Hand-over after my visit to a builder of standard welding cells, who sells them from a catalogue to small fabrication shops. They want a six-axis arc welding robot with a turn-tilt table, 150 sets a year.

**Robot**
- Payload 26 kg, tools included, centred up to 200 mm beyond the flange and 100 mm off its axis.
- Wrist centre reaches 1,600 mm from the base's axis; the base swings 150° each way.
- 130°/s in the three main joints, 300°/s in the wrist. Repeatability ±0.1 mm.
- Tool flange to ISO 9409-1-63-4-M6. Floor holes on a 420 mm square.
- It carries a 500 A torch with a 34 mm barrel, changes tools by itself, and scans the part with a camera while the torch is parked.
- If control is lost at full speed, the three main joints must still be stopped mechanically, and the shop must be able to repair the stops.

**Table**
- Fixtures up to 700 mm across, clamped on top or at the edges, in 16 mm holes on a 50 mm grid.
- 200 kg of fixture and work, centred up to 150 mm above the top and 150 mm off the middle.
- Tilts 90° each way, and runs a seam right round without rewinding.
- Loaded by hand, so the top is at most 750 mm high.
- The 500 A must get back from the work without passing through bearings or gears.

**Both**
- 400 V three-phase, 5 kVA. IP65 against dust and hose water; spatter is constant.
- At most 750 kg together, for the lifts these shops have.

We are machine builders with our own machining and welding shop. Two limits: our tumbler takes nothing over 300 mm long, and we have only one long-bed mill.

The designer's answer:

## What the loads ask of each joint

The arm is worst off when stretched level. The load's centre is then 750 + 782 + 154 + 200 = 1,886 mm from the shoulder axis, so the payload alone gives 26 × 9.81 × 1.886 = 481 Nm. The arm's own weight roughly triples that.

| Axis | Needed, Nm | Rated / peak, Nm | Motor and reduction |
|---|---|---|---|
| 1 | 1,800 to reach 150°/s in 0.5 s (about 350 kg m², estimated) | 1,176 / 2,940 | 2.5 kW, 140:1 |
| 2 | about 1,450 (estimate) | 1,600 / 4,000 | 3 kW, 156:1 |
| 3 | about 480 (estimate) | 800 / 2,000 | 1.5 kW, 131:1 |
| 4, 5 | 26 × 9.81 × 0.368 = 94, plus the hand | 120 / 280 | 0.75 and 0.6 kW, 80:1 |
| 6 | 26 × 9.81 × 0.1 = 26 | 50 / 127 | 0.4 kW, 50:1 |
| Tilt | 200 × 9.81 × 0.362 = 710, about 820 with the table | 1,000 / 2,500 | 1.5 kW, 156:1 |
| Turn | 200 × 9.81 × 0.15 = 294 | 400 / 1,000 | 1.5 kW, 156:1 |

Axis 2's motor runs at 25 × 156 = 3,900 rpm, of 4,500 allowed. Reducer 1's bearings carry about 1,900 Nm at full stretch, against 3,920 allowed in use.

## Arm and table layout

| Choice | Taken | Other way | Why it loses |
|---|---|---|---|
| Upper arm | carried on one side, no balancer | spring balancer | by estimate, axis 2 holds the arm within its rating |
| Shoulder height | 600 mm, on a 160 mm pedestal | base on the floor | a 440 mm shoulder, and no room for the harness loop |
| Table support | cradle held at one end | bearing at both ends | a second stand blocks the torch and the loader |
| Tilt axis | 180 mm under the table top | level with the top | less torque, but the stand's head would rise 140 mm beside the work |
| Table outline | octagon, 800 mm across flats | 800 mm square | its corners reach 566 mm, and the tilt drive starts at 471 |

The octagon's corners reach 433 mm and pass the tilt screws by 10 mm. At full tilt a corner is √(433² + 180²) = 469 mm under the tilt axis. With that axis 490 mm up, 21 mm remain over the floor, and the top is at 670 mm.

The upper arm is a hollow box of about 170 × 110 mm with 9 mm walls. Axis 2's peak bends it to roughly 25 MPa, so stiffness sets its size.

## Cables through turning joints

Leads wound outside the base would be dragged by every swing. Axis 1 therefore gets a hollow reducer, driven off-centre by spur gears. Axis 3 uses the same reducer, though its cables go round it. Axis 1's harness rises through a 62 mm steel guide. It is gripped on the pedestal floor and again above the guide, and the metre between takes the twist.

A hose then runs under a steel duct on the arm, with free loops at the shoulder and elbow. The wrist's leads pass 21 mm plastic liners in axes 4 and 5. Axis 5 has a frameless motor in the swinging housing, because shafts from the forearm would fill that passage. The 32 mm torch hose doesn't fit through it and hangs outside.

The camera sits on the robot's side of the tool changer, so it can scan with the torch parked.

## Bringing 500 A back

A work lead wound round the turning axis would limit the seam. A bronze ring with three 40 × 22 mm brushes has no such limit: 500 / 26.4 cm² = 19 A/cm². A 30 × 8 mm copper bar collects the current at 2.1 A/mm². Laminate parts insulate the faceplate, its screws and the brushes from the reducers. A 400 mm steel disc roofs the brushes against spatter.

## Stopping a runaway arm

Stretched, axis 2 holds ½ × 240 × 2.62² = 820 J at full speed, with the inertia estimated. Falling weight raises this to about 1,090 J. An elastic buffer whose force climbs to 35 kN over 40 mm stores only 700 J, and throws the arm back. A folding aluminium tube takes 35 kN × 40 mm = 1,400 J. Each is single-use and unscrews with the arm in place. Axes 1 and 3 stop on sleeved steel pins, which bend and are renewed. Axis 1 brings ½ × 350 × 2.62² = 1,200 J; what the pins can take has yet to be calculated.

If its motor still pushes, axis 2 adds up to 4,000 × 0.04 / 0.18 = 890 J, and some 1,980 J is more than a tube takes.

Forward, axis 2 ends at 88°, just short of level. At 135° axis 3 would be only 70 mm up, and the elbow, whose motor reaches 415 mm from that axis, would meet the floor before the stop. With the tube folded flat the arm stands at 102° and axis 3 is 600 + 750 × cos 102° = 444 mm up, so 29 mm remain. The forward buffer's rib stands free on the barrel, and 35 kN bend it to about 90 MPa.

## Pieces and how they are made

| Family | Material | Process, and what it asks |
|---|---|---|
| Base, carousel, stand | ductile iron | sand casting; stiff, and their weight doesn't load axis 2 |
| Upper arm, elbow, forearm, wrist housings | aluminium A356 | sand casting; light where weight costs torque |
| Pedestal, cradle, table | mild steel S235 | laser-cut or sawn, welded; pedestal and cradle then faced |
| Wheels and pinions | 16MnCr5 | hobbed, case-hardened, bores or seats ground |
| Belt pulleys | 7075 | turned, grooves milled |
| Tool flange | 42CrMo4 | turned from pre-hardened bar |
| Motor adapters, torch mount | 6061 | turned, laser-cut or milled |
| Rotor shaft, cable guide, faceplate | C45 | turned |
| Motor hood | 3003 | spun |
| Covers and gaskets | 5052 or S235; NBR | laser-cut; 1.5 mm rubber squeezed to 1.2 |
| Insulators | phenolic laminate | turned or sawn |
| Slip ring, busbar | phosphor bronze, copper | turned; laser-cut |

At 150 a year, sand patterns suit the hollow housings. They carry 3 mm of machining stock and 1.5° of general draft. Both joint faces of the upper arm look the same way, so the long-bed mill cuts them in one set-up. The cradle's pan is 295 mm long, to fit the tumbler. Larger plates and sheet parts, such as the 496 mm stand cover, 432 mm duct and 400 mm brush guard, don't fit and must be deburred by hand.

Motors, reducers, bearings, belts, buffers, seals, sockets, changer, camera and torch are bought. Axis 2, tilt and turn share one reducer and adapter.

## Building and servicing

1. Weld and face the pedestal. Join carousel, reducer 1 and base, and bolt them down.
2. Push the axis 2 drive into the barrel. Add buffers, upper arm and duct.
3. Build stand, cradle and table.
4. Build elbow and wrist on the bench, then hang them on.
5. Fit the tools, lay the hoses, grease, and set each axis's zero.

Once its leads are unplugged, the wrist comes off with four screws. So does motor 5, once the wrist cover and the hand motor are off.

## Verdict against the brief

| Target | Verdict |
|---|---|
| 26 kg at the stated centre | not shown yet: axis 2's 1,450 of 1,600 Nm is an estimate, to be worked out from the pieces' masses |
| Reach 1,600 mm; swing 150° | met: 1,812 mm; 170° |
| 130 and 300°/s | met: 150, and 360 or more |
| ±0.1 mm | to be tested from one side; open when axis 1 reverses |
| Flange, floor holes, torch, changer, camera | met: PCD 63 with M6, 420 mm, 34 mm; the torch's rack isn't in the model yet |
| Stops on the main joints | to be tested; missed on axis 2 if its motor still pushes, and on repair of axis 1's pin; missed in two corners and at the floor, which are left to the controller |
| 700 mm fixtures, grid, edge clamping | top met: 800 mm; clamps on the drilled skirts must pass the hub plate, 455 mm from the middle, and their room isn't settled |
| 200 kg off-centre | met for drive torque; the tilt bearings' 200 × 9.81 × 0.621 = 1,218 Nm, plus cradle and table, must be set against their limit |
| Tilt 90°, full seam | met: 110° each way, 360° each way |
| Top at most 750 mm | met: 670 mm |
| 500 A return | met by layout; insulation to be tested |
| 400 V, 5 kVA | voltage met; power to be tested on real duty, as the motors' ratings add up to 11.75 kW; a power limit in the controller must be worked out |
| IP65 | missed at slip ring and brushes, which need a sealed housing; elsewhere to be tested, as hood and wrist cover rely on sealant; the hose loops need spatter sleeves |
| 750 kg | met by estimate: 636 kg |

Trade-offs, of which the second and last stay open:
- The one-sided stand lets the table sink an estimated 0.3 mm per 100 kg, so programs are taught with the load on.
- Tooth play at axis 1 gives 0.24 / 95 / 36.75 × 1,812 = 0.12 mm at full stretch when the direction reverses; reducer 1's own lost motion, up to 1 arc minute, adds 0.53 mm. The buyer must be asked whether ±0.1 mm has to hold both ways.
- The table top is oiled and not hardened, so it will mark.
- Only the controller blocks two corners of the combined range, where the folded elbow meets motor 1 or the wrist meets the base, and only it keeps forearm and tool off the floor. A fixed stop on one joint can't allow for the angle of the next, so narrower ranges or linked stops must be designed.

## Stops that are too weak or sit too deep

- Axis 2's buffers must take 1,980 J. A stronger tube would push with 50 kN over its 40 mm, and 50 × 180 = 9,000 Nm is more than the 7,840 Nm that reducer 1's bearings may take in an emergency. At 35 kN, of which the motor cancels 4,000 / 180 = 22.2 kN and the falling weight up to 1,450 / 180 = 8.1 kN, the arm needs about 820 / (35 − 22.2 − 8.1) = 174 mm and turns 55° on the way. Still to be worked out are a buffer that doesn't tip over as the arm turns, the range that it leaves, and the ribs and lug that bear it.
- Axis 1's stop pin sits between carousel and base, so to renew it the robot must be lifted off its pedestal and the base taken off. It must be renewable from outside, with the robot in place. A hole from above isn't enough, as the neck stands over the pin and a bent pin jams. A stop outside the base is still to be worked out, with its seats on both castings and its force.

The model that follows has neither change, and both hold up its release.

design.py (build123d, millimetres) builds the pieces and their assembly, and ends with product, the parts list, where each made piece names the folder of its shop programs. Its other words: bodies: what moves as one, the first standing still; joins: how the copies of a body hold; joints: a tree, each at 0 in the pose drawn; couples: gears, screws, belts and cables; cables: drawn only; order: each copy with the way it comes from, and how far; show: about six seconds of the product at work; stands: false if it is held, hung or bolted down; mounted: what a wall, door or bench holds; yearly: how many are made in a year; spec: the ratings, loads, sizes and flows of such a product; turn: leaves its place by turning; drives: what moves each axis; tools: tool points with their payload. Part 1 of 7:

FILE: design.py
"""Six-axis arc welding robot, 26 kg payload, with a turn-tilt positioner and an octagonal fixture table."""

import math
from bisect import bisect
from collections import namedtuple
from functools import cache
from itertools import accumulate

from build123d import *


# ---- Axes
PEDESTAL_H, SHOULDER_H, SHOULDER_OUT = 160, 600, 280
ARM_L, ELBOW_UP, FOREARM_L, FLANGE_OUT = 750, 60, 780, 154
POSE = dict(a1=-64, a2=0, a3=13, a4=0, a5=47, a6=175)
RANGE = dict(a1=(-260, 80), a2=(-75, 88), a3=(-190, 70), a4=(-190, 190), a5=(-125, 125))  # axis 2 ends where its buffer, even folded flat, holds the elbow off the floor
TABLE_AT, TABLE_TOP, TILT_H = (540, -1080), 670, 490
STOCK, DRAFT = 3, 1.5  # machining stock and pattern draft of the castings
FACING = 1  # taken off the seats of pedestal and cradle once they are welded

# ---- Standard parts
PITCH = {3: 0.5, 4: 0.7, 5: 0.8, 6: 1, 8: 1.25, 10: 1.5, 12: 1.75, 16: 2, 20: 2.5}
CORE = {3: 2.5, 4: 3.3, 5: 4.2, 6: 5, 8: 6.8, 10: 8.5, 12: 10.2, 16: 14, 20: 17.5}
CLEAR = {3: 3.4, 4: 4.5, 5: 5.5, 6: 6.6, 8: 9, 10: 11, 12: 13.5, 20: 22}
CAP_HEAD = {3: (5.5, 2.5), 4: (7, 3), 5: (8.5, 4), 6: (10, 5), 8: (13, 6), 10: (16, 8), 12: (18, 10), 20: (30, 17)}  # across, key
SINK = 2.24  # ISO 10642 head across, in diameters
WASHER_5, WASHER_6, WASHER_12 = (10, 5.3, 1), (12, 6.4, 1.6), (24, 13, 2.5)  # ISO 7089
SPRING_WASHER, NUT_10 = (23, 10.5, 2.5), (16, 8.4)  # DIN 6796 10, pressed flat; ISO 4032 M10
Saddle = namedtuple("Saddle", "bore length high pitch")  # a pair of like halves, screwed shut
HOSE_D, WORK_LEAD_D = 44, 18
HOSE_SADDLE, LEAD_SADDLE = Saddle(HOSE_D, 86, 66, 66), Saddle(WORK_LEAD_D, 42, 33, 26)  # DIN 3015-1 groups 6 and 2
SADDLE_T, SADDLE_PLATE_T, SADDLE_RIBS, SADDLE_BITE, SADDLE_MOUTH = 30, 3, (-7, 0, 7), 0.75, 3  # the ribs press into the hose all round; the mouths are rounded
JOINT_PIN, HAND_PIN, TORCH_PIN = (10, 24), (6, 16), (4, 10)  # ISO 2338, half in each piece
# A register or one round dowel centres a joint, and a diamond pin clocks it: its two narrow lands let the holes' distance be 0.15 off either way
DIAMOND_LAND, DIAMOND_WAIST, DIAMOND_PLAY, DIAMOND_TIGHT = 0.2, 0.7, 0.06, 0.03  # width of a land and of the waist, in diameters; how far the head is under size and the shank (u6) over
ZERO_HOLE = (4, 4)  # reamed on both sides of each axis: pins in the pair are in line at its zero
SET_SCREW = (4, 4)  # ISO 4026 M4 x 4
MILLED_PLAY, TURNED_PLAY = 0.1, 0.05  # a seat is this much over the size of the pilot that it takes
GASKET_T, GASKET_FIT = 1.5, 1.2  # free, and squeezed by a fifth
GLAND_D, GLAND_PITCH = 32, 1.5  # IEC 60423 M32 x 1.5 entries
Socket = namedtuple("Socket", "length pitch window contacts")  # contacts: (diameter, columns, rows, pitch, middle) of each insert
POWER_SOCKET = Socket(140, (130, 32), (108, 35), [(4, 2, 3, 10, -36), (2.5, 4, 3, 8, 0), (1.6, 3, 4, 5, 36)])  # EN 175301-801 size 24 B
SIGNAL_SOCKET = Socket(93, (83, 32), (60, 35), [(1.6, 7, 6, 5, 0)])  # size 10 B
HOUSING_W, HOUSING_H, HOUSING_FOOT = 43, 28, 4
SMALL_PLUG_W, SMALL_PLUG_T, SMALL_PLUG_L, SMALL_SOCKET_L = dict(power=14, signal=10, brake=8), 9, 14, 8  # in the wrist; they pass its liners

# ---- Servo motors, by flange; lengths are with brake and encoder
Motor = namedtuple("Motor", "square plate pilot rise circle screw shaft reach key")
MOTOR_130 = Motor(130, 14, 110, 6, 145, 8, 24, 55, 8)
MOTOR_80 = Motor(80, 8, 70, 3, 90, 5, 19, 35, 6)
MOTOR_60 = Motor(60, 7, 50, 3, 70, 4, 14, 25, 5)
MOTOR_L = dict(a1=230, a2=245, a3=190, a4=145, a6=118)
SHAFT_SHOULDER, SOCKET_BACK, SOCKET_APART, SOCKET_D, SOCKET_H = 8, 45, 20, (20, 14), 14  # power and encoder sockets differ

# ---- Reducers; heights run from the output face toward the input
Cyclo = namedtuple("Cyclo", "output pilot flange flange_from flange_to length case_circle output_circle output_screws ratio")
HOLLOW = Cyclo(176, 199, 250, 26, 48, 73, 233, 140, 8, 36.75)  # axes 1 and 3
SOLID = Cyclo(180, 202, 238, 46, 74, 104, 220, 150, 12, 156)  # axis 2, tilt and turn
CASE_SCREWS, REGISTER, O_CORD, O_GROOVE, O_RISE = 12, 4, 3, 2.5, 6
FACE_RING, HOLLOW_FACE_RING, FACE_GROOVE = 100, 112, (4.1, 2.4)  # bores of the O-rings on output faces, motor 1 and bevel gearbox; their groove, wide and deep
GREASE_CIRCLE, ADAPTER_PORT, PRESSURE_T = 98, (0, -77), 5
Wave = namedtuple("Wave", "output body flange flange_from flange_to length case_circle case_screw output_circle output_screw ratio")
WAVE_32 = Wave(100, 110, 142, 14, 36, 50, 132, 5, 72, 6, 80)  # axes 4 and 5
WAVE_25 = Wave(70, 86, 114, 8, 28, 38, 102, 4, 56, 5, 50)  # axis 6
WAVE_BORE, WAVE_SCREWS, TIGHT = 36, 8, 0.02
WAVE_HUB, WAVE_HUB_CIRCLE, DRIVE_PIN = 54, 44, (3, 10)  # what is screwed or pinned to a wave generator's ends

# ---- Spur stages of axes 1 and 3, in the hollow reducer's heights
MODULE, WHEEL_Z, BACKLASH = 2, 95, 0.12
PINION_Z = dict(a1=25, a3=40)
CENTRES = {axis: MODULE * (WHEEL_Z + z) / 2 for axis, z in PINION_Z.items()}
SLEEVE_D, SLEEVE_BORE, SLEEVE_TOP, SLEEVE_CIRCLE = 96, 71, 79, 84
WHEEL_FROM, WHEEL_W, GEAR_ROOF, GEAR_FLOOR, GEAR_PAD = 76, 18, 100, 60, 130
PINION_W, PINION_L, PINION_HUB, PINION_ROOM, END_WASHER = 24, 48, 36, 62, (30, 6)
WHEEL_BEARING, WHEEL_BEARING_Z, WHEEL_HUB, BEARING_BOSS = (105, 130, 13), 99, (112, 95), (142, 122)  # 61821; the hub's shoulder and bore; the elbow's boss, across and high
BEVEL_RATIO, BEVEL_SQUARE, BEVEL_PILOT, BEVEL_BOLT, BEVEL_PLATE, BEVEL_UP, BEVEL_BACK = 1.5, 116, 92, 48, 12, 50, 178
ADAPTER_D, ADAPTER_T, ADAPTER_SPIGOT, INPUT_D, INPUT_SEAL = 250, 50, 196, 40, (55, 8)
ADAPTER_BACK, INPUT_SEAL_Z = SOLID.flange_to + ADAPTER_T, SOLID.length + 4

# ---- Pedestal and base
PLATE_T, FOOT_SQUARE, FOOT_PITCH, FOOT_HOLE, PEDESTAL_D, PEDESTAL_WALL, PEDESTAL_HOLE = 20, 500, 420, 22, 457, 8, 400  # foot
FOOT_WINDOW, FLOOR_SADDLE_R, BASE_PIN_CIRCLE, BASE_PIN_ANGLE = 300, 150, 508, 7
BASE_R, BASE_H, BASE_WALL, BASE_RIM_R, LUG_R, LUG_H, LUG_SEAT, LUG_CIRCLE, BASE_TURN = 238, 220, 9, 250, 282, 42, 35, 516, -45
DECK_Z, DECK_T, DECK_SEAT, DECK_GRIP, DECK_RIBS = 140, 13, 152, 20, 6
PORT_Y, PORT_Z, PORT_W, PORT_H, PORT_WINDOW, PORT_PITCH, COVER_T = 246, 78, 240, 116, (196, 76), (224, 76), 4
PORT_SIDE_PITCH, PORT_WALL = (84, 100), 15  # two more screws on each long edge keep the gasket squeezed; their threads end blind in the pad's wall
PORT_POWER, PORT_SIGNAL, PORT_BOARD, PORT_EARTH, EARTH_L = (35, 22), (12, -22), (-65, 0), (76, -22), 14
LOCK_WASHER, EARTH_LUG, LUG_BARREL = (8, 4.3, 0.5), (8, 4.3, 0.8), (7.5, 4.6, 10)  # DIN 6798 A 4.3; DIN 46234 4-2.5, angled: its barrel's offset, diameter and length
GUIDE_D, GUIDE_BORE, GUIDE_COLLAR, GUIDE_L, GUIDE_SEAL = 70, 62, (84, 4), 140, (85, 8)  # cable guide through axis 1
GUIDE_RING, GUIDE_GROOVE = (68, 2), (20, 23)  # its O-ring, and the groove's heights
COLLAR_RING, COLLAR_REBATE = (78, 2), 1.5  # a second O-ring, in a rebate under the collar, keeps the reducer's grease out of the base
# A split rubber grip holds each lead of axis 1's harness, in the floor saddle and again in the cap that closes the guide
GRIP_COLLAR, GRIP_SQUEEZE, FLOOR_GRIP_TURN, BUNDLE_AT, BUNDLE_R = (50, 2), 1, 180 + POSE["a1"] - BASE_TURN, (0, -6.5), 10
ARM_LEADS = (9, 6, 6, 7, 5, 6, 6, 6, 5)  # the first lies in the middle of the arm's bundle, and the others round it
ARM_LEAD_FIRST, MOTOR_LEADS, EARTH_LEAD = -22.5, [(11, (-6.3, 12.6)), (7, (-15.3, 4.5)), (11, (6.3, 12.6)), (7, (15.3, 4.5))], (4, (16.3, -5.5))  # diameter and place; motors 1 and 2
GUIDE_CAP_D, GUIDE_CAP_T, GUIDE_CAP_CIRCLE, GUIDE_CAP_ROOM, GUIDE_CAP_WALL = 108, 5, 98, (72, 12), 5
BUSH_BORE, BUSH_L, BUSH_COLLAR = 54, 14, (68, 3)  # the harness turns freely in a bush at each end of the guide
STOP_PIN, STOP_SLEEVE, STOP_BOSS, STOP_R1, STOP_LUG_1, STOP_Z1, STOP_Z2 = (30, 90), (40, 46), 62, 190, (90, 22), 190, 368
BOARD_W, BOARD_H, BOARD_T, BOARD_PITCH, BOARD_UP = 70, 56, 1.6, (61, 47), 10
BOARD_PLUGS, BOARD_PLUG_H = dict(supply=(0, 21), brakes=(0, -21)), 10

# ---- Carousel
DISC_Z, DISC_TOP, PLATEAU_R, RING_R = 383, 438, 185, 132
MOTOR_RING_SEAT = HOLLOW_FACE_RING + O_CORD + FACE_GROOVE[0]  # motor 1 shuts the gear room, on an O-ring in this counterbore round its pilot
BARREL_R, BARREL_WALL, BARREL_FROM, BARREL_TO, BARREL_MOUTH, BARREL_CIRCLE = 146, 9, -120, 180, 254, 264
NECK = [(392, 72, 205, -100, 104), (440, 78, 232, -106, 116), (480, 92, 290, -110, 132), (560, 124, 330, -112, 146), (650, 160, 330, -108, 146)]  # z, back, front, right, left
NECK_RIBS, NECK_RIB_T, NECK_RIB_FROM, NECK_RIB_TO = {-62: 500, 0: 450, 62: 450}, 10, 371, 505  # ribs tie the neck's front wall to the seat of reducer 1; each one's y, and its top under axis 2
NECK_HOLE_Z, NECK_HOLE, GAUGE_X, GAUGE_Z = 525, 40, 244, 402
NECK_SEAL, NECK_LEADS = (99, 131), {11: 7, 7: -7}  # the rubber plug in that hole, from and to; each lead's diameter and y
# Stops of axis 2: a lug cast on the arm meets a crash buffer on a cast rib. Hit at speed, the buffer's tube folds at a steady force and is renewed
BUFFER_D, BUFFER_L, BUFFER_WALL, BUFFER_END, BUFFER_KEY, BUFFER_STUD, BUFFER_Y = 40, 70, 2, 6, 8, 12, -98  # it is screwed in by a hexagon socket in its cap
STOP_R2, STOP_LUG_2, OVERRUN, HALF_CRUSH = 180, (90, 9), 1, 5  # in degrees: the lug's middle and half width, its way from the range's end to the buffer, and on until it presses squarely
STOP_TIP, STOP_RIB_ROOT, STOP_RIB_T, STOP_RIB_Y = STOP_R2 + 22, 90, (26, 52), -56  # each rib thickens from its tip to its root, and ends short of the way to the neck's grommet
SHELF_W, SHELF_T, SHELF_FROM, SHELF_TO, SHELF_SCREWS, CLAMP_Y, CLAMP_TURN = 80, 8, -110, -314, (-126, -166), -270, -40  # the saddle aims the hose past the hub's rim

# ---- Upper arm; y runs across the arm, from the robot's middle plane
ARM_PARTING, ARM_WALL, ARM_SHAFT = -215, 9, [(90, 176, -270, -158), (380, 170, -270, -160), (690, 164, -270, -162)]  # z, width, outer, inner
HUB_R, HUB_WALL, HUB_FROM, HUB_FACE, HUB_SLANT, SHOULDER_SEAT = 167, 13, -125, -297, 15, -198
HEAD_R, HEAD_FROM, HEAD_FACE, HEAD_FACE_R, HEAD_MOUTH, HEAD_CIRCLE, ELBOW_SEAT, WEB_GRIP = 140, -135, -282, 102, 170, 187, -180, 20
DUCT_W, DUCT_T, DUCT_BEND, DUCT_FROM, DUCT_TO, SADDLES, CORE_WINDOWS = 98, 2, 2, 167, 600, (195, 260, 572), (345, 485)
ARM_OUTER = ARM_SHAFT[0][2]
CORE_END = 4  # the shaft's core follows each hub's rim this far off, so that no lump is left where they meet

# ---- Elbow and forearm; x runs along the forearm from axis 3
TUBE_R, TUBE_WALL, TUBE_BACK, TUBE_FRONT, BACK_WALL, WAVE_RECESS = 125, 8, -175, 145, 16, 6
GEARCASE_R, GEARCASE_BACK, TOP_PADS, TOP_PAD_Z = 140, -68, [(-142, 56, 62), (58, 56, 54)], 192
# Stops of axis 3: two sleeved pins meet a lug cast on the arm, before the wrist can reach the shoulder; the drive's 12.5 kN give 240 MPa
ELBOW_PIN, ELBOW_SLEEVE, ELBOW_BOSS, STOP_R3, STOP_LUG_3, STOPS_3 = (20, 60), (32, 24), 46, 160, 32, (RANGE["a3"][1] + 13, RANGE["a3"][0] - 13)
SERVICE_X, SERVICE_Y, SERVICE_D, SERVICE_CIRCLE, SERVICE_HOLE, LEAD_HOLE = -15, 132, 150, 128, 104, (-97, 0, 34)
HOOD_L, HOOD_WALL, HOOD_EDGE, HOOD_LIP = 226, 2, 28, 6
RAIL_D, RAIL_L, RAIL_STUD, RAIL_AT = 18, 205, 13, (-80, -51)
GROMMET_AT, GROMMET_D = (118, 110), 34  # angle from the top and distance behind the housing
GROMMET_LEADS = {9: 6, 6: -6}  # each lead's diameter, and how far off the middle it lies
CONE_FLANGE_R, CONE_FLANGE_T, CONE_CIRCLE, CONE_SPIGOT, CONE_R, NOSE_R, CONE_WALL, CONE_END = 110, 15, 202, 160, 92, 62, 7, 552
INLET_X, INLET_Y, INLET_R, INLET_T = 205, -111, 28, 13
NOSE_BEARING, NOSE_SEAL_W, NOSE_SHOULDER, NOSE_FLOAT = (70, 100, 16), 10, 524, 1  # 61914
TORQUE_D, TORQUE_WALL, TORQUE_FLANGE, TORQUE_WEB, SLEEVE_FROM, SLEEVE_TO, SLEEVE_SOCKET = 54, 4, (108, 19), 6, 480, 600, 18
# The wrist slips onto the sleeve's pilot, 68 H7/g6, and one dowel clocks it. Four M8 at 45 degrees, 14 kN each, draw its shoulder onto the sleeve's end with 40 kN:
# the faces stay shut to 370 Nm, against 143 from the payload, and the dowel alone bears the drive's peak with 150 MPa of shear
WRIST_SEAT, WRIST_PLAY, SLEEVE_WAY, WRIST_PIN, WRIST_SHOULDER, LUG_ROOM = 68, 0.03, 28, (0, -24), (34, 18), (20, (-3.5, 22.5))  # the shoulder's bore and thickness; its cored gap for the earth lug
DRAW_X, DRAW_R, DRAW_SPOT, DRAW_GROOVE = 577, 44, 14, (7, 25)  # the screws' heads; depth and front slope of the groove whose rear flank they enter squarely
COUPLING, COUPLING_Z, COUPLING_PITCH, PLATE_4_EDGE = (22, 36), 14, 12, -82  # of the wrist's harness, under the hood: square and length
PULLEY_W, PULLEY_RIM, GROOVE_D, GROOVE_IN = 12, 1.5, 3, 0.6
BELT_PITCH, BELT_W, BELT_T, BELT_4, BELT_6, PULLEY_4_Z, PULLEY_6_Z = 5, 9, 1.7, 70, 135, 36, 18  # HTD 5M; centre distances
PULLEY_4, PULLEY_6, PLATE_4, PLATE_4_T, POSTS, TIES, TIE_L, BOARD_4 = 55, 42, 80, 8, (140, 140), [(0, 91), (0, -91)], 150, (-52, 0)
# Two dowels centre the roll motor's plate, and with it the cable liner; the belt is set by sliding the motor in slots, against a nut plate
PLATE_4_PIN, PLATE_4_PINS, BELT_TRAVEL, BELT_SLOT, NUT_PLATE_T, NUT_PLATE_BORE = (8, 80), [(-30, 85), (-30, -85)], 2, 6, 6, 66
LINER_D, LINER_SEAT, LINER_GRIP, LINER_BORE, LINER_L, HOLLOW_BORE, LINER_PLAY = 26, (25, 6), 3.5, 21, 142, 28, 0.5  # the liner of axis 4 also runs in the torque flange's web
# The wrist's seven leads, gripped in the mouth of axis 5's liner: plug, its number, the lead's diameter, its radius and angle in the grip, and how far off the plug's middle it enters
Lead = namedtuple("Lead", "plug n d r angle off")
WRIST_LEADS = {"motor 5": Lead("power", 1, 5, 5.5, 180, 2.5), "thermistor 5": Lead("power", 1, 3, 5.5, 240, -3), "encoder 5": Lead("signal", 1, 4, 5.5, 0, 0), "brake 5": Lead("brake", 1, 3, 5.5, 300, 0),
               "motor 6": Lead("power", 2, 5, 5.5, 60, 0), "encoder 6": Lead("signal", 2, 4, 5.5, 120, 0), "brake 6": Lead("power", 2, 3, 0, 0, 4.5)}
WRIST_GRIP, LEAD_BEND, LEAD_Y, DOME_BEND = (14, 2), 3.2, 99, 28  # the grip's length and collar; the leads' bends in diameters, and their height under the hand motor; the bundle's bend in the dome
LINER_BEARING, LINER_JOURNAL, ROTOR_FLAT = (25, 32, 4), 22, 16.5  # 61705

# ---- Wrist; x runs to the flange, y along axis 5
DOME_R, DOME_FACE, DOME_TOP, DOME_EDGE, WAVE_5, PLUG_D = 80, -24, -117, 60, -16, 46
WRIST_BACK = CONE_END + 2 - FOREARM_L
WRIST_NECK = [(-232, -61, 61, 61, 2), (-195, -61, 59, 59, 2), (-155, -67, 45, 54, 2.1), (-118, -81, 10, 46, 2.3), (-88, -93, -22, 42, 2.5), (-52, -101, -30, 44, 2.5), (-24, -102, -40, 42, 2.5)]  # x, right, left, half height, fullness
WRIST_WAY = [(-190, -28, 28, 28, 2), (-165, -46, 32, 38, 2), (-140, -60, 16, 37, 2.1), (-112, -74, -14, 30, 2.2), (-88, -85, -50, 20, 2.3), (-62, -91, -66, 14, 2.3), (-26, -94, -68, 14, 2.3)]
SWING_R, SWING_FROM, SWING_TO, SWING_FACE, SWING_HALF, SWING_WEB = 62, -22, 76, 82, 47, -8
STATOR, STATOR_Y, MAGNET, ROTOR_BEARING = (85, 56, 34), 2, (55, 44, 24), (35, 47, 7)  # 61807
# The wave generator's own bearing locates the rotor. The 61807 sits k5 on the shaft and slides in an H6 seat, where a wave washer presses it, and the rotor with it, toward the generator
ROTOR_TIGHT, ROTOR_PLAY = 0.01, 0.01
WAVE_WASHER, WASHER_WAVES, WASHER_ROOM, WASHER_BITE = (46.5, 41, 0.4), 4, 1.2, 0.2  # its outside, bore and strip; its crests are drawn into the seat's floor
SHIELD_D, SHIELD_Y, SHIELD_T, SHIELD_CIRCLE, BRAKE_D, BRAKE_L, ENCODER_L, BRAKE_CIRCLE, LEAD_R, STATOR_CUP = 108, 38, 10, 99, 70, 18, 12, 60, 38.5, 91
HAND_PINS, CLIP_Y = [(62, 29), (62, -29)], 10
SWING_PAD, SWING_PAD_X, SWING_PAD_TO = (42, 2.5), 44, 58  # raised panel on the swing housing: length and height
HAND_R, HAND_PARTING, HAND_FACE, HAND_END, HAND_HALF, BELT_ROOM, HAND_SCREWS = 60, 104, 112, BELT_6 + 42, 44, 18, [(-10, 31), (-10, -31), (20, 27), (20, -27)]
PLATE_6_T, PLATE_6_SCREWS, CAP_WALL, CAP_SCREWS, CAP_BACK, CAP_ROUND, CAP_EDGE = 8, 33, 3.5, [(88, 40), (88, -40)], -56, 31, 14
PLATE_6_HOLE, PLATE_6_WELL = 7, 13  # the hand motor's screws slide on their washers to set the belt
FLANGE_D, FLANGE_T, FLANGE_CIRCLE, FLANGE_RECESS, FLANGE_PIN = 80, 17, 63, (40, 6), 6  # ISO 9409-1-63-4-M6
WAVE_6 = HAND_FACE + WAVE_25.flange_to

# ---- Tool; z runs out of the flange, x toward the torch's handle
INSULATOR_D, INSULATOR_T, BRACKET_R, BRACKET_T, BRACKET_W, BRACKET_OUT, BRACKET_BEND, BRACKET_TAB = 96, 5, 52, 6, 44, 132, 10, -38
TOOL_BUSH, TOOL_BUSH_HEAD = 8, (12, 2)  # insulating bushes round the tool's screws
CAMERA, CAMERA_Z, CAMERA_PITCH, CAMERA_CAP = (36, 110, 34), -22, 24, (38, 28)
CHANGER_D, CHANGER_L, CHANGER_CIRCLE, CARRIER_D, CARRIER_T, HOOK_X = 124, 45, 100, 114, 10, -104
CRASH_W, CRASH_L, CRASH_PITCH, CRASH_NECK, CRASH_PLUG, LINK_T, LINK_FOOT, LINK_SCREWS = 66, 58, 48, 16, (-22, 44), 20, 12, (-15, 0)
LINK_PINS, TONGUE_PINS = [(-7.5, 6), (19, -5)], [(-37, -15), (-37, 15)]
TORCH_AT, TORCH_LEAN, TORCH_D, HANDLE_D, HANDLE_L, NECK_D, NECK_RUN, NECK_BEND, NECK_R, TIP_RUN = (75, 180), 42, 34, 40, 215, 22, 125, 36, 70, 160
CLAMP_H, CLAMP_W, CLAMP_BACK, CLAMP_CAP, CLAMP_GAP, CLAMP_PITCH, TONGUE, TONGUE_T, TONGUE_SCREW, TONGUE_PITCH, CHEEK_T = 40, 58, 26, 24, 1, 45, 58, 10, 45, 22, 5
GUARD_T, GUARD_L, GUARD_SPOTS = 4, 96, [(0, 20), (0, 44)]

# ---- Positioner and table
TABLE_W, TABLE_H, TABLE_T, GRID, GRID_HOLE, RIB_H, RIB_FROM, TABLE_CIRCLE, TABLE_PILOT = 800, 100, 12, 50, 16, 28, 170, 200, 25  # system 16
SCORE_W, SCORE_PITCH, LARGE_HOLE, LARGE_SPOTS = 1.5, 100, 20, [(315, 0), (0, 200), (-315, 0), (0, -200)]  # the lines that the grid is read by are vees of 90 degrees
BRUSH, BRUSH_Z, BRUSH_Y, BRUSH_POST, BRUSH_FOOT, BRUSH_SCREWS, BRUSH_ANGLES = (40, 22), 113, 162, (80, 25), (90, 6), (18, 31, 12), (0, -35, 35)  # return of the weld current, 19 A/cm2 at 500 A
BUSBAR_W, BUSBAR_T, BUSBAR_TAIL, WORK_LUG_X = 30, 8, 78, 62  # it joins the three holders to the work lead, 2.1 A/mm2
WORK_LUG, WORK_BARREL = (28, 4.5, 16), (18.5, 13.5, 30, 65)  # DIN 46235 10-95: the palm's width, thickness and nose; the barrel's outside and bore, from and to
SLIP_RING_D, SLIP_RING_BORE, SLIP_RING_H, SLIP_RING_CIRCLE, SLIP_RING_HEAD = 252, 222, 28, 237, (11, 6.5)
BRUSH_GUARD_D, BRUSH_GUARD_T = 400, 3  # it turns with the table, 29 under the plate, and roofs ring and brushes against fixture bolts and spatter
TABLE_INSULATOR_T, TABLE_BUSH, TABLE_BUSH_HEAD, FACEPLATE_WEB = 3, 14, (29, 2), 10
SCREW_WELL, SCREW_CAP = 30, (29.8, 24.5, 25, 15.5)  # a laminate cap shuts each output screw's well, standing on its bush: across, high, its bore and the bore's depth
FACEPLATE_D, FACEPLATE_T, FACEPLATE_FLANGE, TILT_SEAT = 224, 44, (-1, 8), 471  # the table's corners pass the tilt screws by 10
CRADLE_W, CRADLE_FRONT, CRADLE_DECK, CRADLE_DOWN, CRADLE_BOX, CRADLE_ARM, CRADLE_HUB, CHEEK_X, SIDE_T, PAN_T = 300, -150, 200, -202, 140, (-102, 60), 115, 128, 12, 2  # the pan stays under 300 long, so that it can be tumbled
CRADLE_FORK = (190, 140, 50)  # the plate runs on between the sides to the hub plate; the gap that it leaves for the tilt screws' key: wide, deep and its corners
PAN_SCREWS, CRADLE_GLAND = (-110, 110), (-90, -80)
# Hose and work lead cross the tilt in rolling loops behind the table's sweep (y 433), each from a saddle on the cradle's shelf to one on the stand's foot
TILT_SHELF_R, TILT_SHELF_ANGLE, TILT_SHELF_W, TILT_SHELF_TO, HOSE_Y, LEAD_Y_TILT, STAGGER = 132, -30, 68, 597, 553, 497, 17
LOOP_R, LOOP_X, LOOP_CORNER_Z = 160, -350, 20  # the hose's loop: its bends of 3.6 diameters, its far side and the corner over it
STAND_HALF, STAND_SHOULDER, STAND_HEAD, STAND_DEPTH, STAND_WALL, STAND_SOLE = 250, 330, 140, 110, 8, 15
SKID_W, SKID_FRONT, SKID_BACK, ANCHOR_HOLE, SOLE_SCREWS = 100, -520, 180, 18, [(x, y) for x in (-190, 190) for y in (36, 84)]
STAND_WEB_Z, STAND_WEB_T = 277, 8  # a cast web parts the sealed room of sockets and board from the tilt motor's open niche, and sheds water to the back
STAND_RIB_X, STAND_RIB_TO, STAND_RIB_ROOT = 208, 412, 13  # two cast ribs carry the head's side walls down to the sole, beside its screws
STAND_SCREWS = [(118 * k, z) for k in range(-2, 3) for z in (42, STAND_WEB_Z - 7)] + [(x, 156) for x in (-236, 236)]
STAND_POWER, STAND_SIGNAL, STAND_GLAND, STAND_GROMMET, STAND_EARTH, STAND_BOARD = (60, 150), (60, 90), (-150, 120), (0, 225), (170, 120), (160, 215)
WORK_R, WORK_T, WORK_UP, WORK_H, WORK_LEG, WORK_HOLE, WORK_NOTCH, WORK_CORNER = 222, 8, 56, 100, 72, 135, 22, 12


# ---- Sketch and feature helpers
CENTRE = [(0, 0)]
Flat = namedtuple("Flat", "z d at island", defaults=[(0, 0), 0])  # faced round, or a ring round an island
Bore = namedtuple("Bore", "top z d lead at", defaults=[1, (0, 0)])  # with its lead-in chamfer
Pocket = namedtuple("Pocket", "top z corners")
Holes = namedtuple("Holes", "kind d at top depth head", defaults=[None])  # tap, tap through, drill, spot, ream, ream blind or sink; head: a counterbore's (across, floor)
Side = namedtuple("Side", "plane cuts")  # what is machined from one direction


def polar(r, angle, at=(0, 0)):
    return at[0] + r * math.cos(math.radians(angle)), at[1] + r * math.sin(math.radians(angle))


def ring(d, count, first=0, at=(0, 0)):
    return [polar(d / 2, first + 360 * k / count, at) for k in range(count)]


def box(w, h, r=0, at=(0, 0)):
    return [(at[0] + i * w / 2, at[1] + j * h / 2, r) for i, j in ((-1, -1), (1, -1), (1, 1), (-1, 1))]


def grid(w, h, at=(0, 0)):
    return [p[:2] for p in box(w, h, 0, at)]


def slot(d, travel, at):
    """Round-ended along x, for something that slides so far each way."""
    return box(d + 2 * travel, d, d / 2, at)


def swung(spot, angle):
    return tuple(Vector(spot).rotate(Axis.Z, angle))[:2]


def facing(origin, normal, x):
    return Plane(origin=origin, x_dir=x, z_dir=normal)


def flipped(plane):
    return facing(plane.origin, -plane.z_dir, plane.x_dir)


def moved(plane, x=0, y=0, z=0):
    return facing(plane.from_local_coords((x, y, z)), plane.z_dir, plane.x_dir)


def outline(points, plane=Plane.XY):
    """The face inside a polygon; a third number rounds that corner."""
    spots, runs = [Vector(p[0], p[1]) for p in points], []
    for k, p in enumerate(spots):
        r = points[k][2] if len(points[k]) > 2 else 0
        a, b = (spots[k - 1] - p).normalized(), (spots[(k + 1) % len(spots)] - p).normalized()
        half = math.radians(a.get_angle(b)) / 2
        runs.append((p + a * r / math.tan(half), p + (a + b).normalized() * r * (1 / math.sin(half) - 1), p + b * r / math.tan(half)) if r else (p,))
    edges = []
    for run, after in zip(runs, runs[1:] + runs[:1]):
        edges += [Edge.make_three_point_arc(*run)] if len(run) > 1 else []
        edges += [Edge.make_line(run[-1], after[0])] if (after[0] - run[-1]).length > 1e-6 else []
    face = Face(Wire(edges))
    return plane * (face if face.normal_at().Z > 0 else -face)


def spun(points, plane=Plane.XY):
    return Solid.revolve(outline(points, facing(plane.origin, -plane.y_dir, plane.x_dir)), 360, Axis(plane.origin, plane.z_dir))


def turn(points, plane=Plane.XY, mode=Mode.ADD):
    """Revolves (radius, height) points about the plane's normal."""
    revolve(outline(points, facing(plane.origin, -plane.y_dir, plane.x_dir)), Axis(plane.origin, plane.z_dir), mode=mode)


def prism(points, low, high, plane=Plane.XY, mode=Mode.ADD, taper=0):
    """Extrudes an outline from one height to another; taper narrows it on the way."""
    face = outline(points, plane.offset(low))
    extrude(face if high > low else -face, abs(high - low), taper=taper, mode=mode)


def drafted(points, low, high, plane, mode=Mode.ADD):
    """An outline at the parting, drawn in toward both ends."""
    for end in (low, high):
        prism(points, 0, end, plane, mode, DRAFT)


def ridged(origin, outward, pull):
    """Drafts an end face both ways from the parting."""
    for side in (-1, 1):
        split(bisect_by=facing(origin, -outward + pull * side * math.tan(math.radians(1.2)), outward.cross(pull)))


def rods(d, spots, low, high, plane=Plane.XY, mode=Mode.ADD, taper=0):
    """Round bosses or plain holes."""
    shape = spun([(0, low), (d / 2, low), (d / 2 - abs(high - low) * math.tan(math.radians(taper)), high), (0, high)])
    add([shape.moved(moved(plane, *p).location) for p in spots], mode=mode)


def sleeve(outer, inner, low, high, edge=0):
    """The section of a bush, with both outer edges broken."""
    r = outer / 2
    return [(inner / 2, low), *([(r - edge, low), (r, low + edge), (r, high - edge), (r - edge, high)] if edge else [(r, low), (r, high)]), (inner / 2, high)]


def core_of(d):
    return CORE.get(d, d - GLAND_PITCH)


def drilled_depth(holes):
    """A blind thread is drilled three pitches deeper."""
    return holes.depth + (3 * PITCH[holes.d] if holes.kind == "tap" else 0)


def hole_section(h):
    r, low = h.d / 2, h.top - h.depth
    if h.kind == "tap":
        floor = h.top - drilled_depth(h)
        points = [(0, floor - 0.18 * core_of(h.d)), (core_of(h.d) / 2, floor), (core_of(h.d) / 2, low), (r, low)]
    elif h.kind == "ream blind":
        points = [(0, low - 0.6 * (r - 0.15)), (r - 0.15, low), (r, low)]
    elif h.kind == "sink":
        points = [(0, low), (CLEAR[h.d] / 2, low), (CLEAR[h.d] / 2, h.top - (SINK * h.d - CLEAR[h.d]) / 2)]
        r = SINK * h.d / 2
    else:
        points = [(0, low), (r, low)]
    if h.head:
        points, r = points + [(r, h.head[1]), (h.head[0] / 2, h.head[1])], h.head[0] / 2
    return points + [(r, h.top), (0, h.top)]


def machine(*sides):
    """Cuts the faces, bores, pockets and holes of each side."""
    for plane, cuts in sides:
        for c in cuts:
            if isinstance(c, Flat):
                turn(sleeve(c.d, c.island, c.z, c.z + 4 * STOCK), moved(plane, *c.at), Mode.SUBTRACT)
            elif isinstance(c, Bore):
                r = c.d / 2
                mouth = [(r, c.top - c.lead), (r + c.lead, c.top)] if c.lead else [(r, c.top)]
                turn([(0, c.z), (r, c.z), *mouth, (0, c.top)], moved(plane, *c.at), Mode.SUBTRACT)
            elif isinstance(c, Pocket):
                prism(c.corners, c.z, c.top, plane, Mode.SUBTRACT)
            else:
                add([spun(hole_section(c)).moved(moved(plane, *p).location) for p in c.at], mode=Mode.SUBTRACT)


def zero_hole(spot, outward, axis):
    """A mastering hole, radial to its axis."""
    return Side(facing(spot, outward, axis), [Holes("ream blind", ZERO_HOLE[0], CENTRE, 1, ZERO_HOLE[1] + 1)])


def radial(angle):
    """A direction square to Y, from X toward Z."""
    x, z = polar(1, angle)
    return Vector(x, 0, z)


def section(x, y0, y1, z0, z1, n, mid):
    """A rounded section across X, y0 to y1 wide at the parting height mid; n is 2 for an ellipse and more for a fuller shape."""
    y, half, edges = (y0 + y1) / 2, (y1 - y0) / 2, []
    for high in (z1 - mid, z0 - mid):
        lean = math.tan(math.radians(DRAFT)) * abs(high)
        turns = [k * math.pi / 400 for k in range(401)]
        rise = [abs(math.sin(t)) ** (2 / n) if 0 < k < 400 else 0 for k, t in enumerate(turns)]
        fine = [Vector(x, y + (half - lean * r) * math.copysign(abs(math.cos(t)) ** (2 / n), math.cos(t)), mid + high * r) for t, r in zip(turns, rise)]
        run = [0, *accumulate((b - a).length for a, b in zip(fine, fine[1:]))]
        spots = [(bisect(run, s := run[-1] * k / 12) - 1, s) for k in range(1, 12)]
        points = [fine[0], *(fine[i] + (fine[i + 1] - fine[i]) * ((s - run[i]) / (run[i + 1] - run[i])) for i, s in spots), fine[-1]]
        ways = [Vector(0, -lean, way * high).normalized() * (run[-1] / 12) for way in (1, -1)]
        edges.append(Edge.make_spline(points, ways, parameters=list(range(13)), scale=False))
    return Wire(edges)


def flowing(rows, plane=Plane.XY, count=14):
    """A smooth solid along X through rows (x, y0, y1, z0, z1, n), lofted at even steps on curves that never overshoot them."""
    steps = [b[0] - a[0] for a, b in zip(rows, rows[1:])]
    rates = [[(v - u) / h for u, v in zip(a, b)] for a, b, h in zip(rows, rows[1:], steps)]
    slopes = [rates[0], *([2 * p * q / (p + q) if p * q > 0 else 0 for p, q in zip(a, b)] for a, b in zip(rates, rates[1:])), rates[-1]]
    wires = []
    for i in range(count):
        s, k = i * sum(steps) / (count - 1), 0
        while k < len(steps) - 1 and s > steps[k]:
            s, k = s - steps[k], k + 1
        t, h = s / steps[k], steps[k]
        row = [(1 + 2 * t) * (1 - t) ** 2 * a + t * (1 - t) ** 2 * h * p + t * t * (3 - 2 * t) * b + t * t * (t - 1) * h * q for a, b, p, q in zip(rows[k], rows[k + 1], slopes[k], slopes[k + 1])]
        wires.append(plane * section(*row, 0))
    return Solid.make_loft(wires)


def gear_face(teeth, plane):
    """Involute teeth of 20 degrees, with a tooth on +x."""
    pitch_r = MODULE * teeth / 2
    base, tip, root = pitch_r * math.cos(math.radians(20)), pitch_r + MODULE, pitch_r - 1.25 * MODULE
    roll = lambda r: math.degrees(math.tan(a := math.acos(min(base / r, 1))) - a)
    half = lambda r: math.degrees((math.pi * MODULE / 2 - BACKLASH) / (2 * pitch_r)) + roll(pitch_r) - roll(r)
    foot, edges = max(base, root), []
    for k in range(teeth):
        a, after = 360 * k / teeth, 360 * (k + 1) / teeth
        for side in (-1, 1):
            edges.append(Edge.make_three_point_arc(*(polar(r, a + side * half(r)) for r in (foot, (foot + tip) / 2, tip))))
            edges += [Edge.make_line(polar(root, a + side * half(foot)), polar(foot, a + side * half(foot)))] if foot > root else []
        edges.append(Edge.make_line(polar(tip, a - half(tip)), polar(tip, a + half(tip))))
        edges.append(Edge.make_line(polar(root, a + half(foot)), polar(root, after - half(foot))))
    return plane * Face(Wire(edges))


# ---- Planes of the drives, each in its link: the origin on the output face, z toward the input
X, Y, Z = Vector(1, 0, 0), Vector(0, 1, 0), Vector(0, 0, 1)
ACROSS, ALONG = facing((0, 0, 0), Y, X), facing((0, 0, 0), X, Y)  # heights are y; heights are x
SIDEWAYS = facing((0, 0, 0), -Y, X)  # sketches in (x, z); heights are -y
DRIVE_1 = facing((0, 0, PEDESTAL_H + DECK_SEAT), Z, -X)
DRIVE_2 = facing((SHOULDER_OUT, SHOULDER_SEAT, SHOULDER_H), Y, -X)
DRIVE_3 = facing((0, ELBOW_SEAT, 0), Y, -Z)
DRIVE_4 = facing((TUBE_BACK + WAVE_RECESS + WAVE_32.flange_from, 0, ELBOW_UP), -X, -Z)
DRIVE_5 = facing((0, WAVE_5, 0), -Y, X)
DRIVE_6 = facing((WAVE_6, 0, 0), -X, Y)
DRIVE_TILT = facing((0, TILT_SEAT, 0), Y, -Z)
DRIVE_TURN = facing((0, 0, TABLE_TOP - TILT_H - TABLE_T - FACEPLATE_T + REGISTER), -Z, X)


def case_ring(unit):
    """The hollow reducer has eleven screws: the twelfth would break into the pinion's room."""
    return ring(unit.case_circle, CASE_SCREWS)[unit is HOLLOW:]


def output_ring(unit):
    count = unit.output_screws if isinstance(unit, Cyclo) else WAVE_SCREWS
    return ring(unit.output_circle, count, 180 / count)


def wave_ring(unit):
    return ring(unit.case_circle, WAVE_SCREWS, 180 / WAVE_SCREWS)


def motor_ring(motor, at=(0, 0)):
    return ring(motor.circle, 4, 45, at)


def output_pin(unit, clock=0, at=(0, 0)):
    return [polar(unit.output_circle / 2, clock, at)]


BEARING_CORE = (WHEEL_BEARING[1] / 2 - 7, 11)  # the cast recess for the centre wheel's bearing: radius and depth


def hollow_seat(across, to):
    """The seat of a hollow reducer's flange, bored to the given height of the reducer, and that of the centre wheel's bearing."""
    floor = HOLLOW.flange_to - WHEEL_BEARING_Z - WHEEL_BEARING[2] - 0.5
    return [Flat(0, across), Bore(0, HOLLOW.flange_to - to, HOLLOW.pilot + MILLED_PLAY), Bore(HOLLOW.flange_to - GEAR_ROOF, floor, WHEEL_BEARING[1], 0.5), Bore(floor, floor - 2, WHEEL_BEARING[1] - 8, 0),
            Holes("tap", 10, case_ring(HOLLOW), 0, 21)]


def output_seat(unit, z, at=(0, 0), across=0, clock=0):
    """A link's register, screw holes and pin hole for a cycloidal reducer's output face, which lies at z."""
    spots = [(at[0] + x, at[1] + y) for x, y in output_ring(unit)]
    return [Flat(z + REGISTER, across, at)] * bool(across) + [Bore(z + REGISTER, z, unit.output + MILLED_PLAY, 1, at), Holes("drill", CLEAR[12], spots, z, WEB_GRIP + 2 * STOCK),
                                                              Holes("ream", JOINT_PIN[0], output_pin(unit, clock, at), z, WEB_GRIP + 2 * STOCK)]


# ---- Castings: each is its skin less its cored room (which runs out into the prints), then machined
Casting = namedtuple("Casting", "skin room sides")
LUGS = ring(LUG_CIRCLE, 4, 45)
MID_1 = sum(RANGE["a1"]) / 2 - BASE_TURN
BASE_UNDER = flipped(Plane.XY.offset(DECK_SEAT - DECK_GRIP))
DRAIN_1 = (GREASE_CIRCLE / 2, 0)
BOND = dict(base=(0, -49), carousel=(30, -64), arm=(-38, 370), sleeve=(0, 23))  # earth screws
BASE_PORT, PORT_SCREWS = facing((0, PORT_Y, PORT_Z), Y, -X), grid(*PORT_PITCH) + grid(*PORT_SIDE_PITCH)


def bond_hole(link, top):
    return Holes("tap", 4, [BOND[link]], top, 10)


def finished(casting):
    with BuildPart() as piece:
        add(casting.skin)
        if casting.room:
            add(casting.room, mode=Mode.SUBTRACT)
        machine(*casting.sides)
    return piece.part

@cache
def base_casting():
    inner, boss, under = BASE_R - BASE_WALL, HOLLOW.output / 2 + 14, DECK_SEAT - DECK_GRIP
    with BuildPart() as skin:
        turn([(0, -STOCK), (BASE_RIM_R, -STOCK), (BASE_RIM_R - 1, 24, 6), (BASE_R, 28, 6), (BASE_R - 4, BASE_H, 3), (inner - 3, BASE_H, 3), (inner - 5, DECK_Z + DECK_T, 8),
              (boss + 3, DECK_Z + DECK_T), (boss, DECK_SEAT + REGISTER + STOCK), (0, DECK_SEAT + REGISTER + STOCK)])
        for angle in range(45, 360, 90):
            prism([(220, -84), (LUG_R, -34, 26), (LUG_R, 34, 26), (220, 84)], -STOCK, LUG_H, Plane.XY.rotated((0, 0, angle)), taper=3)
        prism(box(PORT_W + 12, 100, 8, (0, PORT_Y - 44.5)), -STOCK, DECK_Z + 8, taper=1.1)  # connector pad
        prism(box(*STOP_LUG_1, 4, (inner + 2 - STOP_LUG_1[0] / 2, 0)), DECK_Z, STOP_Z1, Plane.XY.rotated((0, 0, MID_1 + 180)), taper=DRAFT)
    with BuildPart() as room:
        turn([(0, -40), (inner + 1, -40), (inner - 3.5, DECK_Z, 8), (boss + 6, DECK_Z, 6), (boss, under - STOCK), (GUIDE_BORE / 2 - 2, under - STOCK), (GUIDE_BORE / 2 - 4, DECK_SEAT + 40), (0, DECK_SEAT + 40)])
        prism(box(PORT_WINDOW[0] + 18, 100, 8, (0, PORT_Y - PORT_WALL - 50)), -STOCK - 20, DECK_Z - 8, taper=DRAFT)
        prism(box(*PORT_WINDOW, 12), -20, 10, BASE_PORT)
        with BuildPart():  # the window's core print runs down to the parting
            drafted(box(PORT_WINDOW[0] + 20, 36, 8, (0, PORT_Y + 14)), -20, PORT_Z + PORT_WINDOW[1] / 2 + 10, Plane.XY.offset(-STOCK))
            add(skin.part, mode=Mode.SUBTRACT)
        for k in range(DECK_RIBS):
            prism([(boss - 8, DECK_Z + 5), (boss - 8, under), (inner + 3, DECK_Z - 60), (inner + 3, DECK_Z + 5)], -4, 4, facing((0, 0, 0), (*polar(1, 360 * k / DECK_RIBS - 90), 0), (*polar(1, 360 * k / DECK_RIBS), 0)), Mode.SUBTRACT)
    return Casting(skin.part, room.part, [
        Side(flipped(Plane.XY), [Flat(0, 2 * LUG_R + 20), Flat(-under, HOLLOW.output), Holes("drill", CLEAR[20], LUGS, 0, LUG_H + 2),
                                 Holes("ream", JOINT_PIN[0], ring(BASE_PIN_CIRCLE, 2, BASE_TURN - BASE_PIN_ANGLE), 0, JOINT_PIN[1] / 2 + 2)]),
        Side(Plane.XY.offset(DECK_SEAT), [*output_seat(HOLLOW, 0, across=2 * boss + 4), Bore(0, -GUIDE_COLLAR[1], GUIDE_COLLAR[0], 0.5), Bore(-GUIDE_COLLAR[1], -DECK_GRIP - 1, GUIDE_BORE),
                                          Holes("spot", 33, LUGS, LUG_H + 1 - DECK_SEAT, LUG_H + 1 - LUG_SEAT)]),
        Side(BASE_PORT, [Pocket(4 * STOCK, 0, box(PORT_W + 40, 2 * PORT_Z + 30, 12)), Holes("tap", 5, PORT_SCREWS, 0, 10)]),
        Side(BASE_UNDER, [Holes("tap through", 10, [DRAIN_1], 0, DECK_GRIP), bond_hole("base", 0)]),
        zero_hole((*polar(BASE_R - 4, MID_1), BASE_H - 10), (*polar(1, MID_1), 0), Z)])


BARREL = moved(DRIVE_2, z=-SHOULDER_SEAT)
GAUGE = facing((GAUGE_X, 0, GAUGE_Z), X, Y)
GREASE_1 = [(-20, 72), (-20, -72)]
GUIDE_CAP_SCREWS, NECK_WAY = ring(GUIDE_CAP_CIRCLE, 4, 45), facing((0, 0, NECK_HOLE_Z), -X, Y)
ZERO_2, ZERO_3 = radial(150), radial(45)
STOP_PIN_1 = (STOP_R1, 0)
STOP_IN, RIB_LEAN = STOP_PIN[1] - STOP_SLEEVE[1], math.tan(math.radians(DRAFT))
STOPS_2 = {side: facing(BARREL.origin, -Y, radial(STOP_LUG_2[0] - end + side * (STOP_LUG_2[1] + OVERRUN + HALF_CRUSH))) for side, end in zip((1, -1), RANGE["a2"])}  # x lies where the lug presses the buffer squarely
BUFFER_FOOT = BUFFER_L - (STOP_R2 - BUFFER_D / 2) * math.tan(math.radians(HALF_CRUSH))
BUFFER_SEATS = [facing(plane.from_local_coords((STOP_R2, side * BUFFER_FOOT, -BUFFER_Y)), plane.z_dir * RIB_LEAN - plane.y_dir * side, plane.x_dir) for side, plane in STOPS_2.items()]


def stop_rib(side, grown=0):
    """The outline of a buffer's rib, at its end toward the parting."""
    face = BUFFER_FOOT - (STOP_RIB_Y - BUFFER_Y) * RIB_LEAN
    front, tip, root = (side * way for way in (face - grown, *(face + thick + grown for thick in STOP_RIB_T)))
    return [(STOP_RIB_ROOT, front), (STOP_TIP + grown, front, 2 + grown), (STOP_TIP + grown, tip, 4 + grown), (STOP_RIB_ROOT, root)]


@cache
def carousel_casting():
    seat, roof, pad = (DRIVE_1.origin.Z + z for z in (HOLLOW.flange_to, GEAR_ROOF, GEAR_PAD))
    pinion, mouth = (-CENTRES["a1"], 0), BARREL_MOUTH / 2 - STOCK
    flange, bore = SHOULDER_SEAT + ADAPTER_BACK, ADAPTER_SPIGOT / 2 - STOCK
    rising, pilot, relief = facing((0, 0, 0), Y, Z), HOLLOW.pilot / 2, DRIVE_1.origin.Z + HOLLOW.length
    heel, nape = pilot + 3 * STOCK, NECK[0][1]
    rib_foot = [(heel, NECK_RIB_FROM), (RING_R + 35, NECK_RIB_FROM), (STOP_R1 + 15, DISC_Z + 5)]
    with BuildPart() as skin:
        turn([(0, DISC_Z), (BASE_R - 3, DISC_Z), (BASE_R - 3, DISC_Z + 20, 10), (PLATEAU_R, DISC_TOP - 10, 30), (0, DISC_TOP)])
        turn([(0, BARREL_FROM - STOCK), (BARREL_R - 2.5, BARREL_FROM - STOCK), (BARREL_R, 0), (BARREL_R - 3.5, BARREL_TO + STOCK), (0, BARREL_TO + STOCK)], BARREL)
        add(flowing([(*row, 3.5) for row in NECK], rising))
        drafted(box(MOTOR_130.square + 10, 40, 0, (pinion[0], pad - 15)), -70, 70, SIDEWAYS)  # motor pad
        drafted(box(GUIDE_CAP_D + 10, 36, 0, (0, pad - 11)), -88, 182, SIDEWAYS)  # pad of the guide's cap and the hose shelf
        turn([(0, -40), (20, -40), (18, STOCK), (0, STOCK + 1)], GAUGE)
        for side, plane in STOPS_2.items():
            prism(stop_rib(side), -STOP_RIB_Y, BUFFER_D / 2 - BUFFER_Y, plane, taper=DRAFT)
        turn([(0, seat - STOCK), (RING_R, seat - STOCK), (RING_R, DISC_Z + 5), (0, DISC_Z + 5)])
        rods(86, [pinion], seat + 2, DISC_Z + 5)
        rods(STOP_BOSS, [STOP_PIN_1], STOP_Z2 - STOCK, DISC_Z + 5)
        for y in NECK_RIBS:
            prism([*rib_foot, (heel, DISC_Z + 5)], -NECK_RIB_T / 2, NECK_RIB_T / 2, SIDEWAYS.offset(-y))
    with BuildPart() as room:
        turn([(0, seat - 50), (BASE_R + 20, seat - 44), (BASE_R + 20, DISC_Z - 8), (BASE_R - 3, DISC_Z), (BASE_R - 12, DISC_Z), (BASE_R - 12, DISC_Z + 14, 5), (PLATEAU_R - 3, DISC_TOP - 19, 20), (RING_R, DISC_TOP - 17, 8), (RING_R, seat - STOCK),
              (pilot - STOCK, seat - STOCK), (pilot - STOCK, relief - STOCK), (pilot + STOCK, relief), (pilot + STOCK, roof, 4), (BEARING_CORE[0], roof), (BEARING_CORE[0], roof + BEARING_CORE[1]),
              (GUIDE_D / 2 - 2, roof + BEARING_CORE[1]), (GUIDE_D / 2 - 2, pad + 36), (0, pad + 38)])
        with BuildPart(mode=Mode.SUBTRACT):
            rods(86, [pinion], seat + 2, DISC_TOP)
            rods(STOP_BOSS, [STOP_PIN_1], STOP_Z2 - STOCK, DISC_TOP)
            rods(HOLLOW.pilot - 2 * STOCK, CENTRE, seat - 10, relief, mode=Mode.SUBTRACT)
            rods(HOLLOW.pilot + 2 * STOCK + 2, CENTRE, relief - STOCK - 1, roof + 1, mode=Mode.SUBTRACT)
            turn([(0, -40), (19, -40), (17, 0), (0, 0)], GAUGE)
        with BuildPart():
            add(flowing([(z, back + BARREL_WALL + 1, front - BARREL_WALL - 2, right + BARREL_WALL, left - BARREL_WALL, 3.5) for z, back, front, right, left in NECK], rising))
            rods(2 * RING_R + 4, CENTRE, seat, roof + 14, mode=Mode.SUBTRACT)
            rods(2 * BARREL_R - 8, CENTRE, BARREL_FROM, flange + 38, BARREL, Mode.SUBTRACT)
            rods(STOP_BOSS, [STOP_PIN_1], seat, DISC_TOP - 10, mode=Mode.SUBTRACT)
        for y, front in NECK_RIBS.items():
            prism([*rib_foot, (SHOULDER_OUT, DISC_Z + 5), (SHOULDER_OUT, front), (nape, NECK_RIB_TO), (nape, roof + 8), (heel, roof + 8)], -NECK_RIB_T / 2, NECK_RIB_T / 2, SIDEWAYS.offset(-y), Mode.SUBTRACT)
        rods(STOP_PIN[0] - 2 * STOCK, [STOP_PIN_1], seat, STOP_Z2 + STOP_IN - STOCK, taper=DRAFT)  # the stop pin's hole is cored, which thins its boss
        rods(PINION_ROOM - 2 * STOCK, [pinion], DRIVE_1.origin.Z + GEAR_FLOOR + STOCK, pad + 36)
        turn([(0, BARREL_FROM - 45), (mouth - 2, BARREL_FROM - 45), (mouth, BARREL_FROM - STOCK - 1), (mouth, flange - STOCK), (bore, flange - STOCK), (bore, flange + 40), (BARREL_R - BARREL_WALL, flange + 46, 6),
              (BARREL_R - BARREL_WALL - 3, BARREL_TO - 26, 6), (mouth - 2, BARREL_TO - 18), (mouth - 2, BARREL_TO + STOCK + 1), (mouth - 4, BARREL_TO + 45), (0, BARREL_TO + 45)], BARREL)
    return Casting(skin.part, room.part, [
        Side(flipped(DRIVE_1.offset(HOLLOW.flange_to)), [*hollow_seat(2 * RING_R + 6, HOLLOW.length), Flat(seat - STOP_Z2, STOP_BOSS + 6, (-STOP_R1, 0)), Holes("ream blind", STOP_PIN[0], [(-STOP_R1, 0)], seat - STOP_Z2, STOP_IN)]),
        Side(Plane.XY.offset(pad), [Pocket(4 * STOCK, 0, box(133, 296, 12, (-5.5, -47))), Pocket(4 * STOCK, 0, box(MOTOR_130.square + 36, MOTOR_130.square + 36, 12, pinion)),
                                    Bore(0, -FACE_GROOVE[1], MOTOR_RING_SEAT, 0.3, pinion), Bore(-FACE_GROOVE[1], -MOTOR_130.rise - 1, MOTOR_130.pilot + MILLED_PLAY, 0.5, pinion),
                                    Bore(-MOTOR_130.rise - 1, GEAR_FLOOR - GEAR_PAD, PINION_ROOM, 0, pinion), Bore(0, -GUIDE_SEAL[1], GUIDE_SEAL[0]), Bore(-GUIDE_SEAL[1], roof - pad - 1, GUIDE_D + 4, 0),
                                    Holes("tap", 8, motor_ring(MOTOR_130, pinion), 0, 18), Holes("tap", 8, [(0, y) for y in SHELF_SCREWS], 0, 11), Holes("tap through", 10, GREASE_1, 0, pad - roof + 1), bond_hole("carousel", 0),
                                    Holes("tap", 4, GUIDE_CAP_SCREWS, 0, 10)]),
        Side(flipped(BARREL.offset(flange)), [Flat(flange - BARREL_FROM, 2 * BARREL_R + 2), Bore(flange - BARREL_FROM, 0, BARREL_MOUTH), Bore(0, -8, ADAPTER_SPIGOT), Holes("tap", 10, case_ring(SOLID), 0, 25)]),
        Side(BARREL.offset(BARREL_TO), [Flat(0, 2 * BARREL_R + 2), Holes("tap", 5, ring(BARREL_CIRCLE, 6), 0, 11)]),
        Side(GAUGE, [Flat(0, 26), Holes("tap", 16, CENTRE, 0, 14)]),  # bush for the mastering gauge, whose pin enters the base's hole under it at mid-range
        *(Side(plane, [Holes("tap", 10, CENTRE, 0, BUFFER_STUD + 2.5)]) for plane in BUFFER_SEATS),
        zero_hole(BARREL.origin + ZERO_2 * (BARREL_R - 2.5) + Y * (BARREL_FROM + 8), ZERO_2, Y),
        Side(NECK_WAY, [Holes("drill", NECK_HOLE, CENTRE, 5 - NECK_SEAL[0], NECK_SEAL[1] - NECK_SEAL[0] + 8)])])  # way of motor 2's leads with their plugs


SHOULDER, HEAD = moved(ACROSS), moved(ACROSS, y=-ARM_L)
LUG_2_AT, LUG_2_END = polar(STOP_R2, -STOP_LUG_2[0]), BUFFER_Y + BUFFER_D / 2
SADDLE_SPOTS = [(side * HOSE_SADDLE.pitch / 2, z) for z in SADDLES for side in (-1, 1)]


def shaft_section(z, width, outer, inner, wall=0):
    """The upper arm's shaft: flat outside, well rounded toward the robot, widest at the parting."""
    half, lean = width / 2 - wall, 2
    return outline([(-half + lean, outer + wall, 15 - wall), (half - lean, outer + wall, 15 - wall), (half, ARM_PARTING), (half - lean, inner - wall, 44 - wall), (-half + lean, inner - wall, 44 - wall), (-half, ARM_PARTING)], Plane.XY.offset(z))
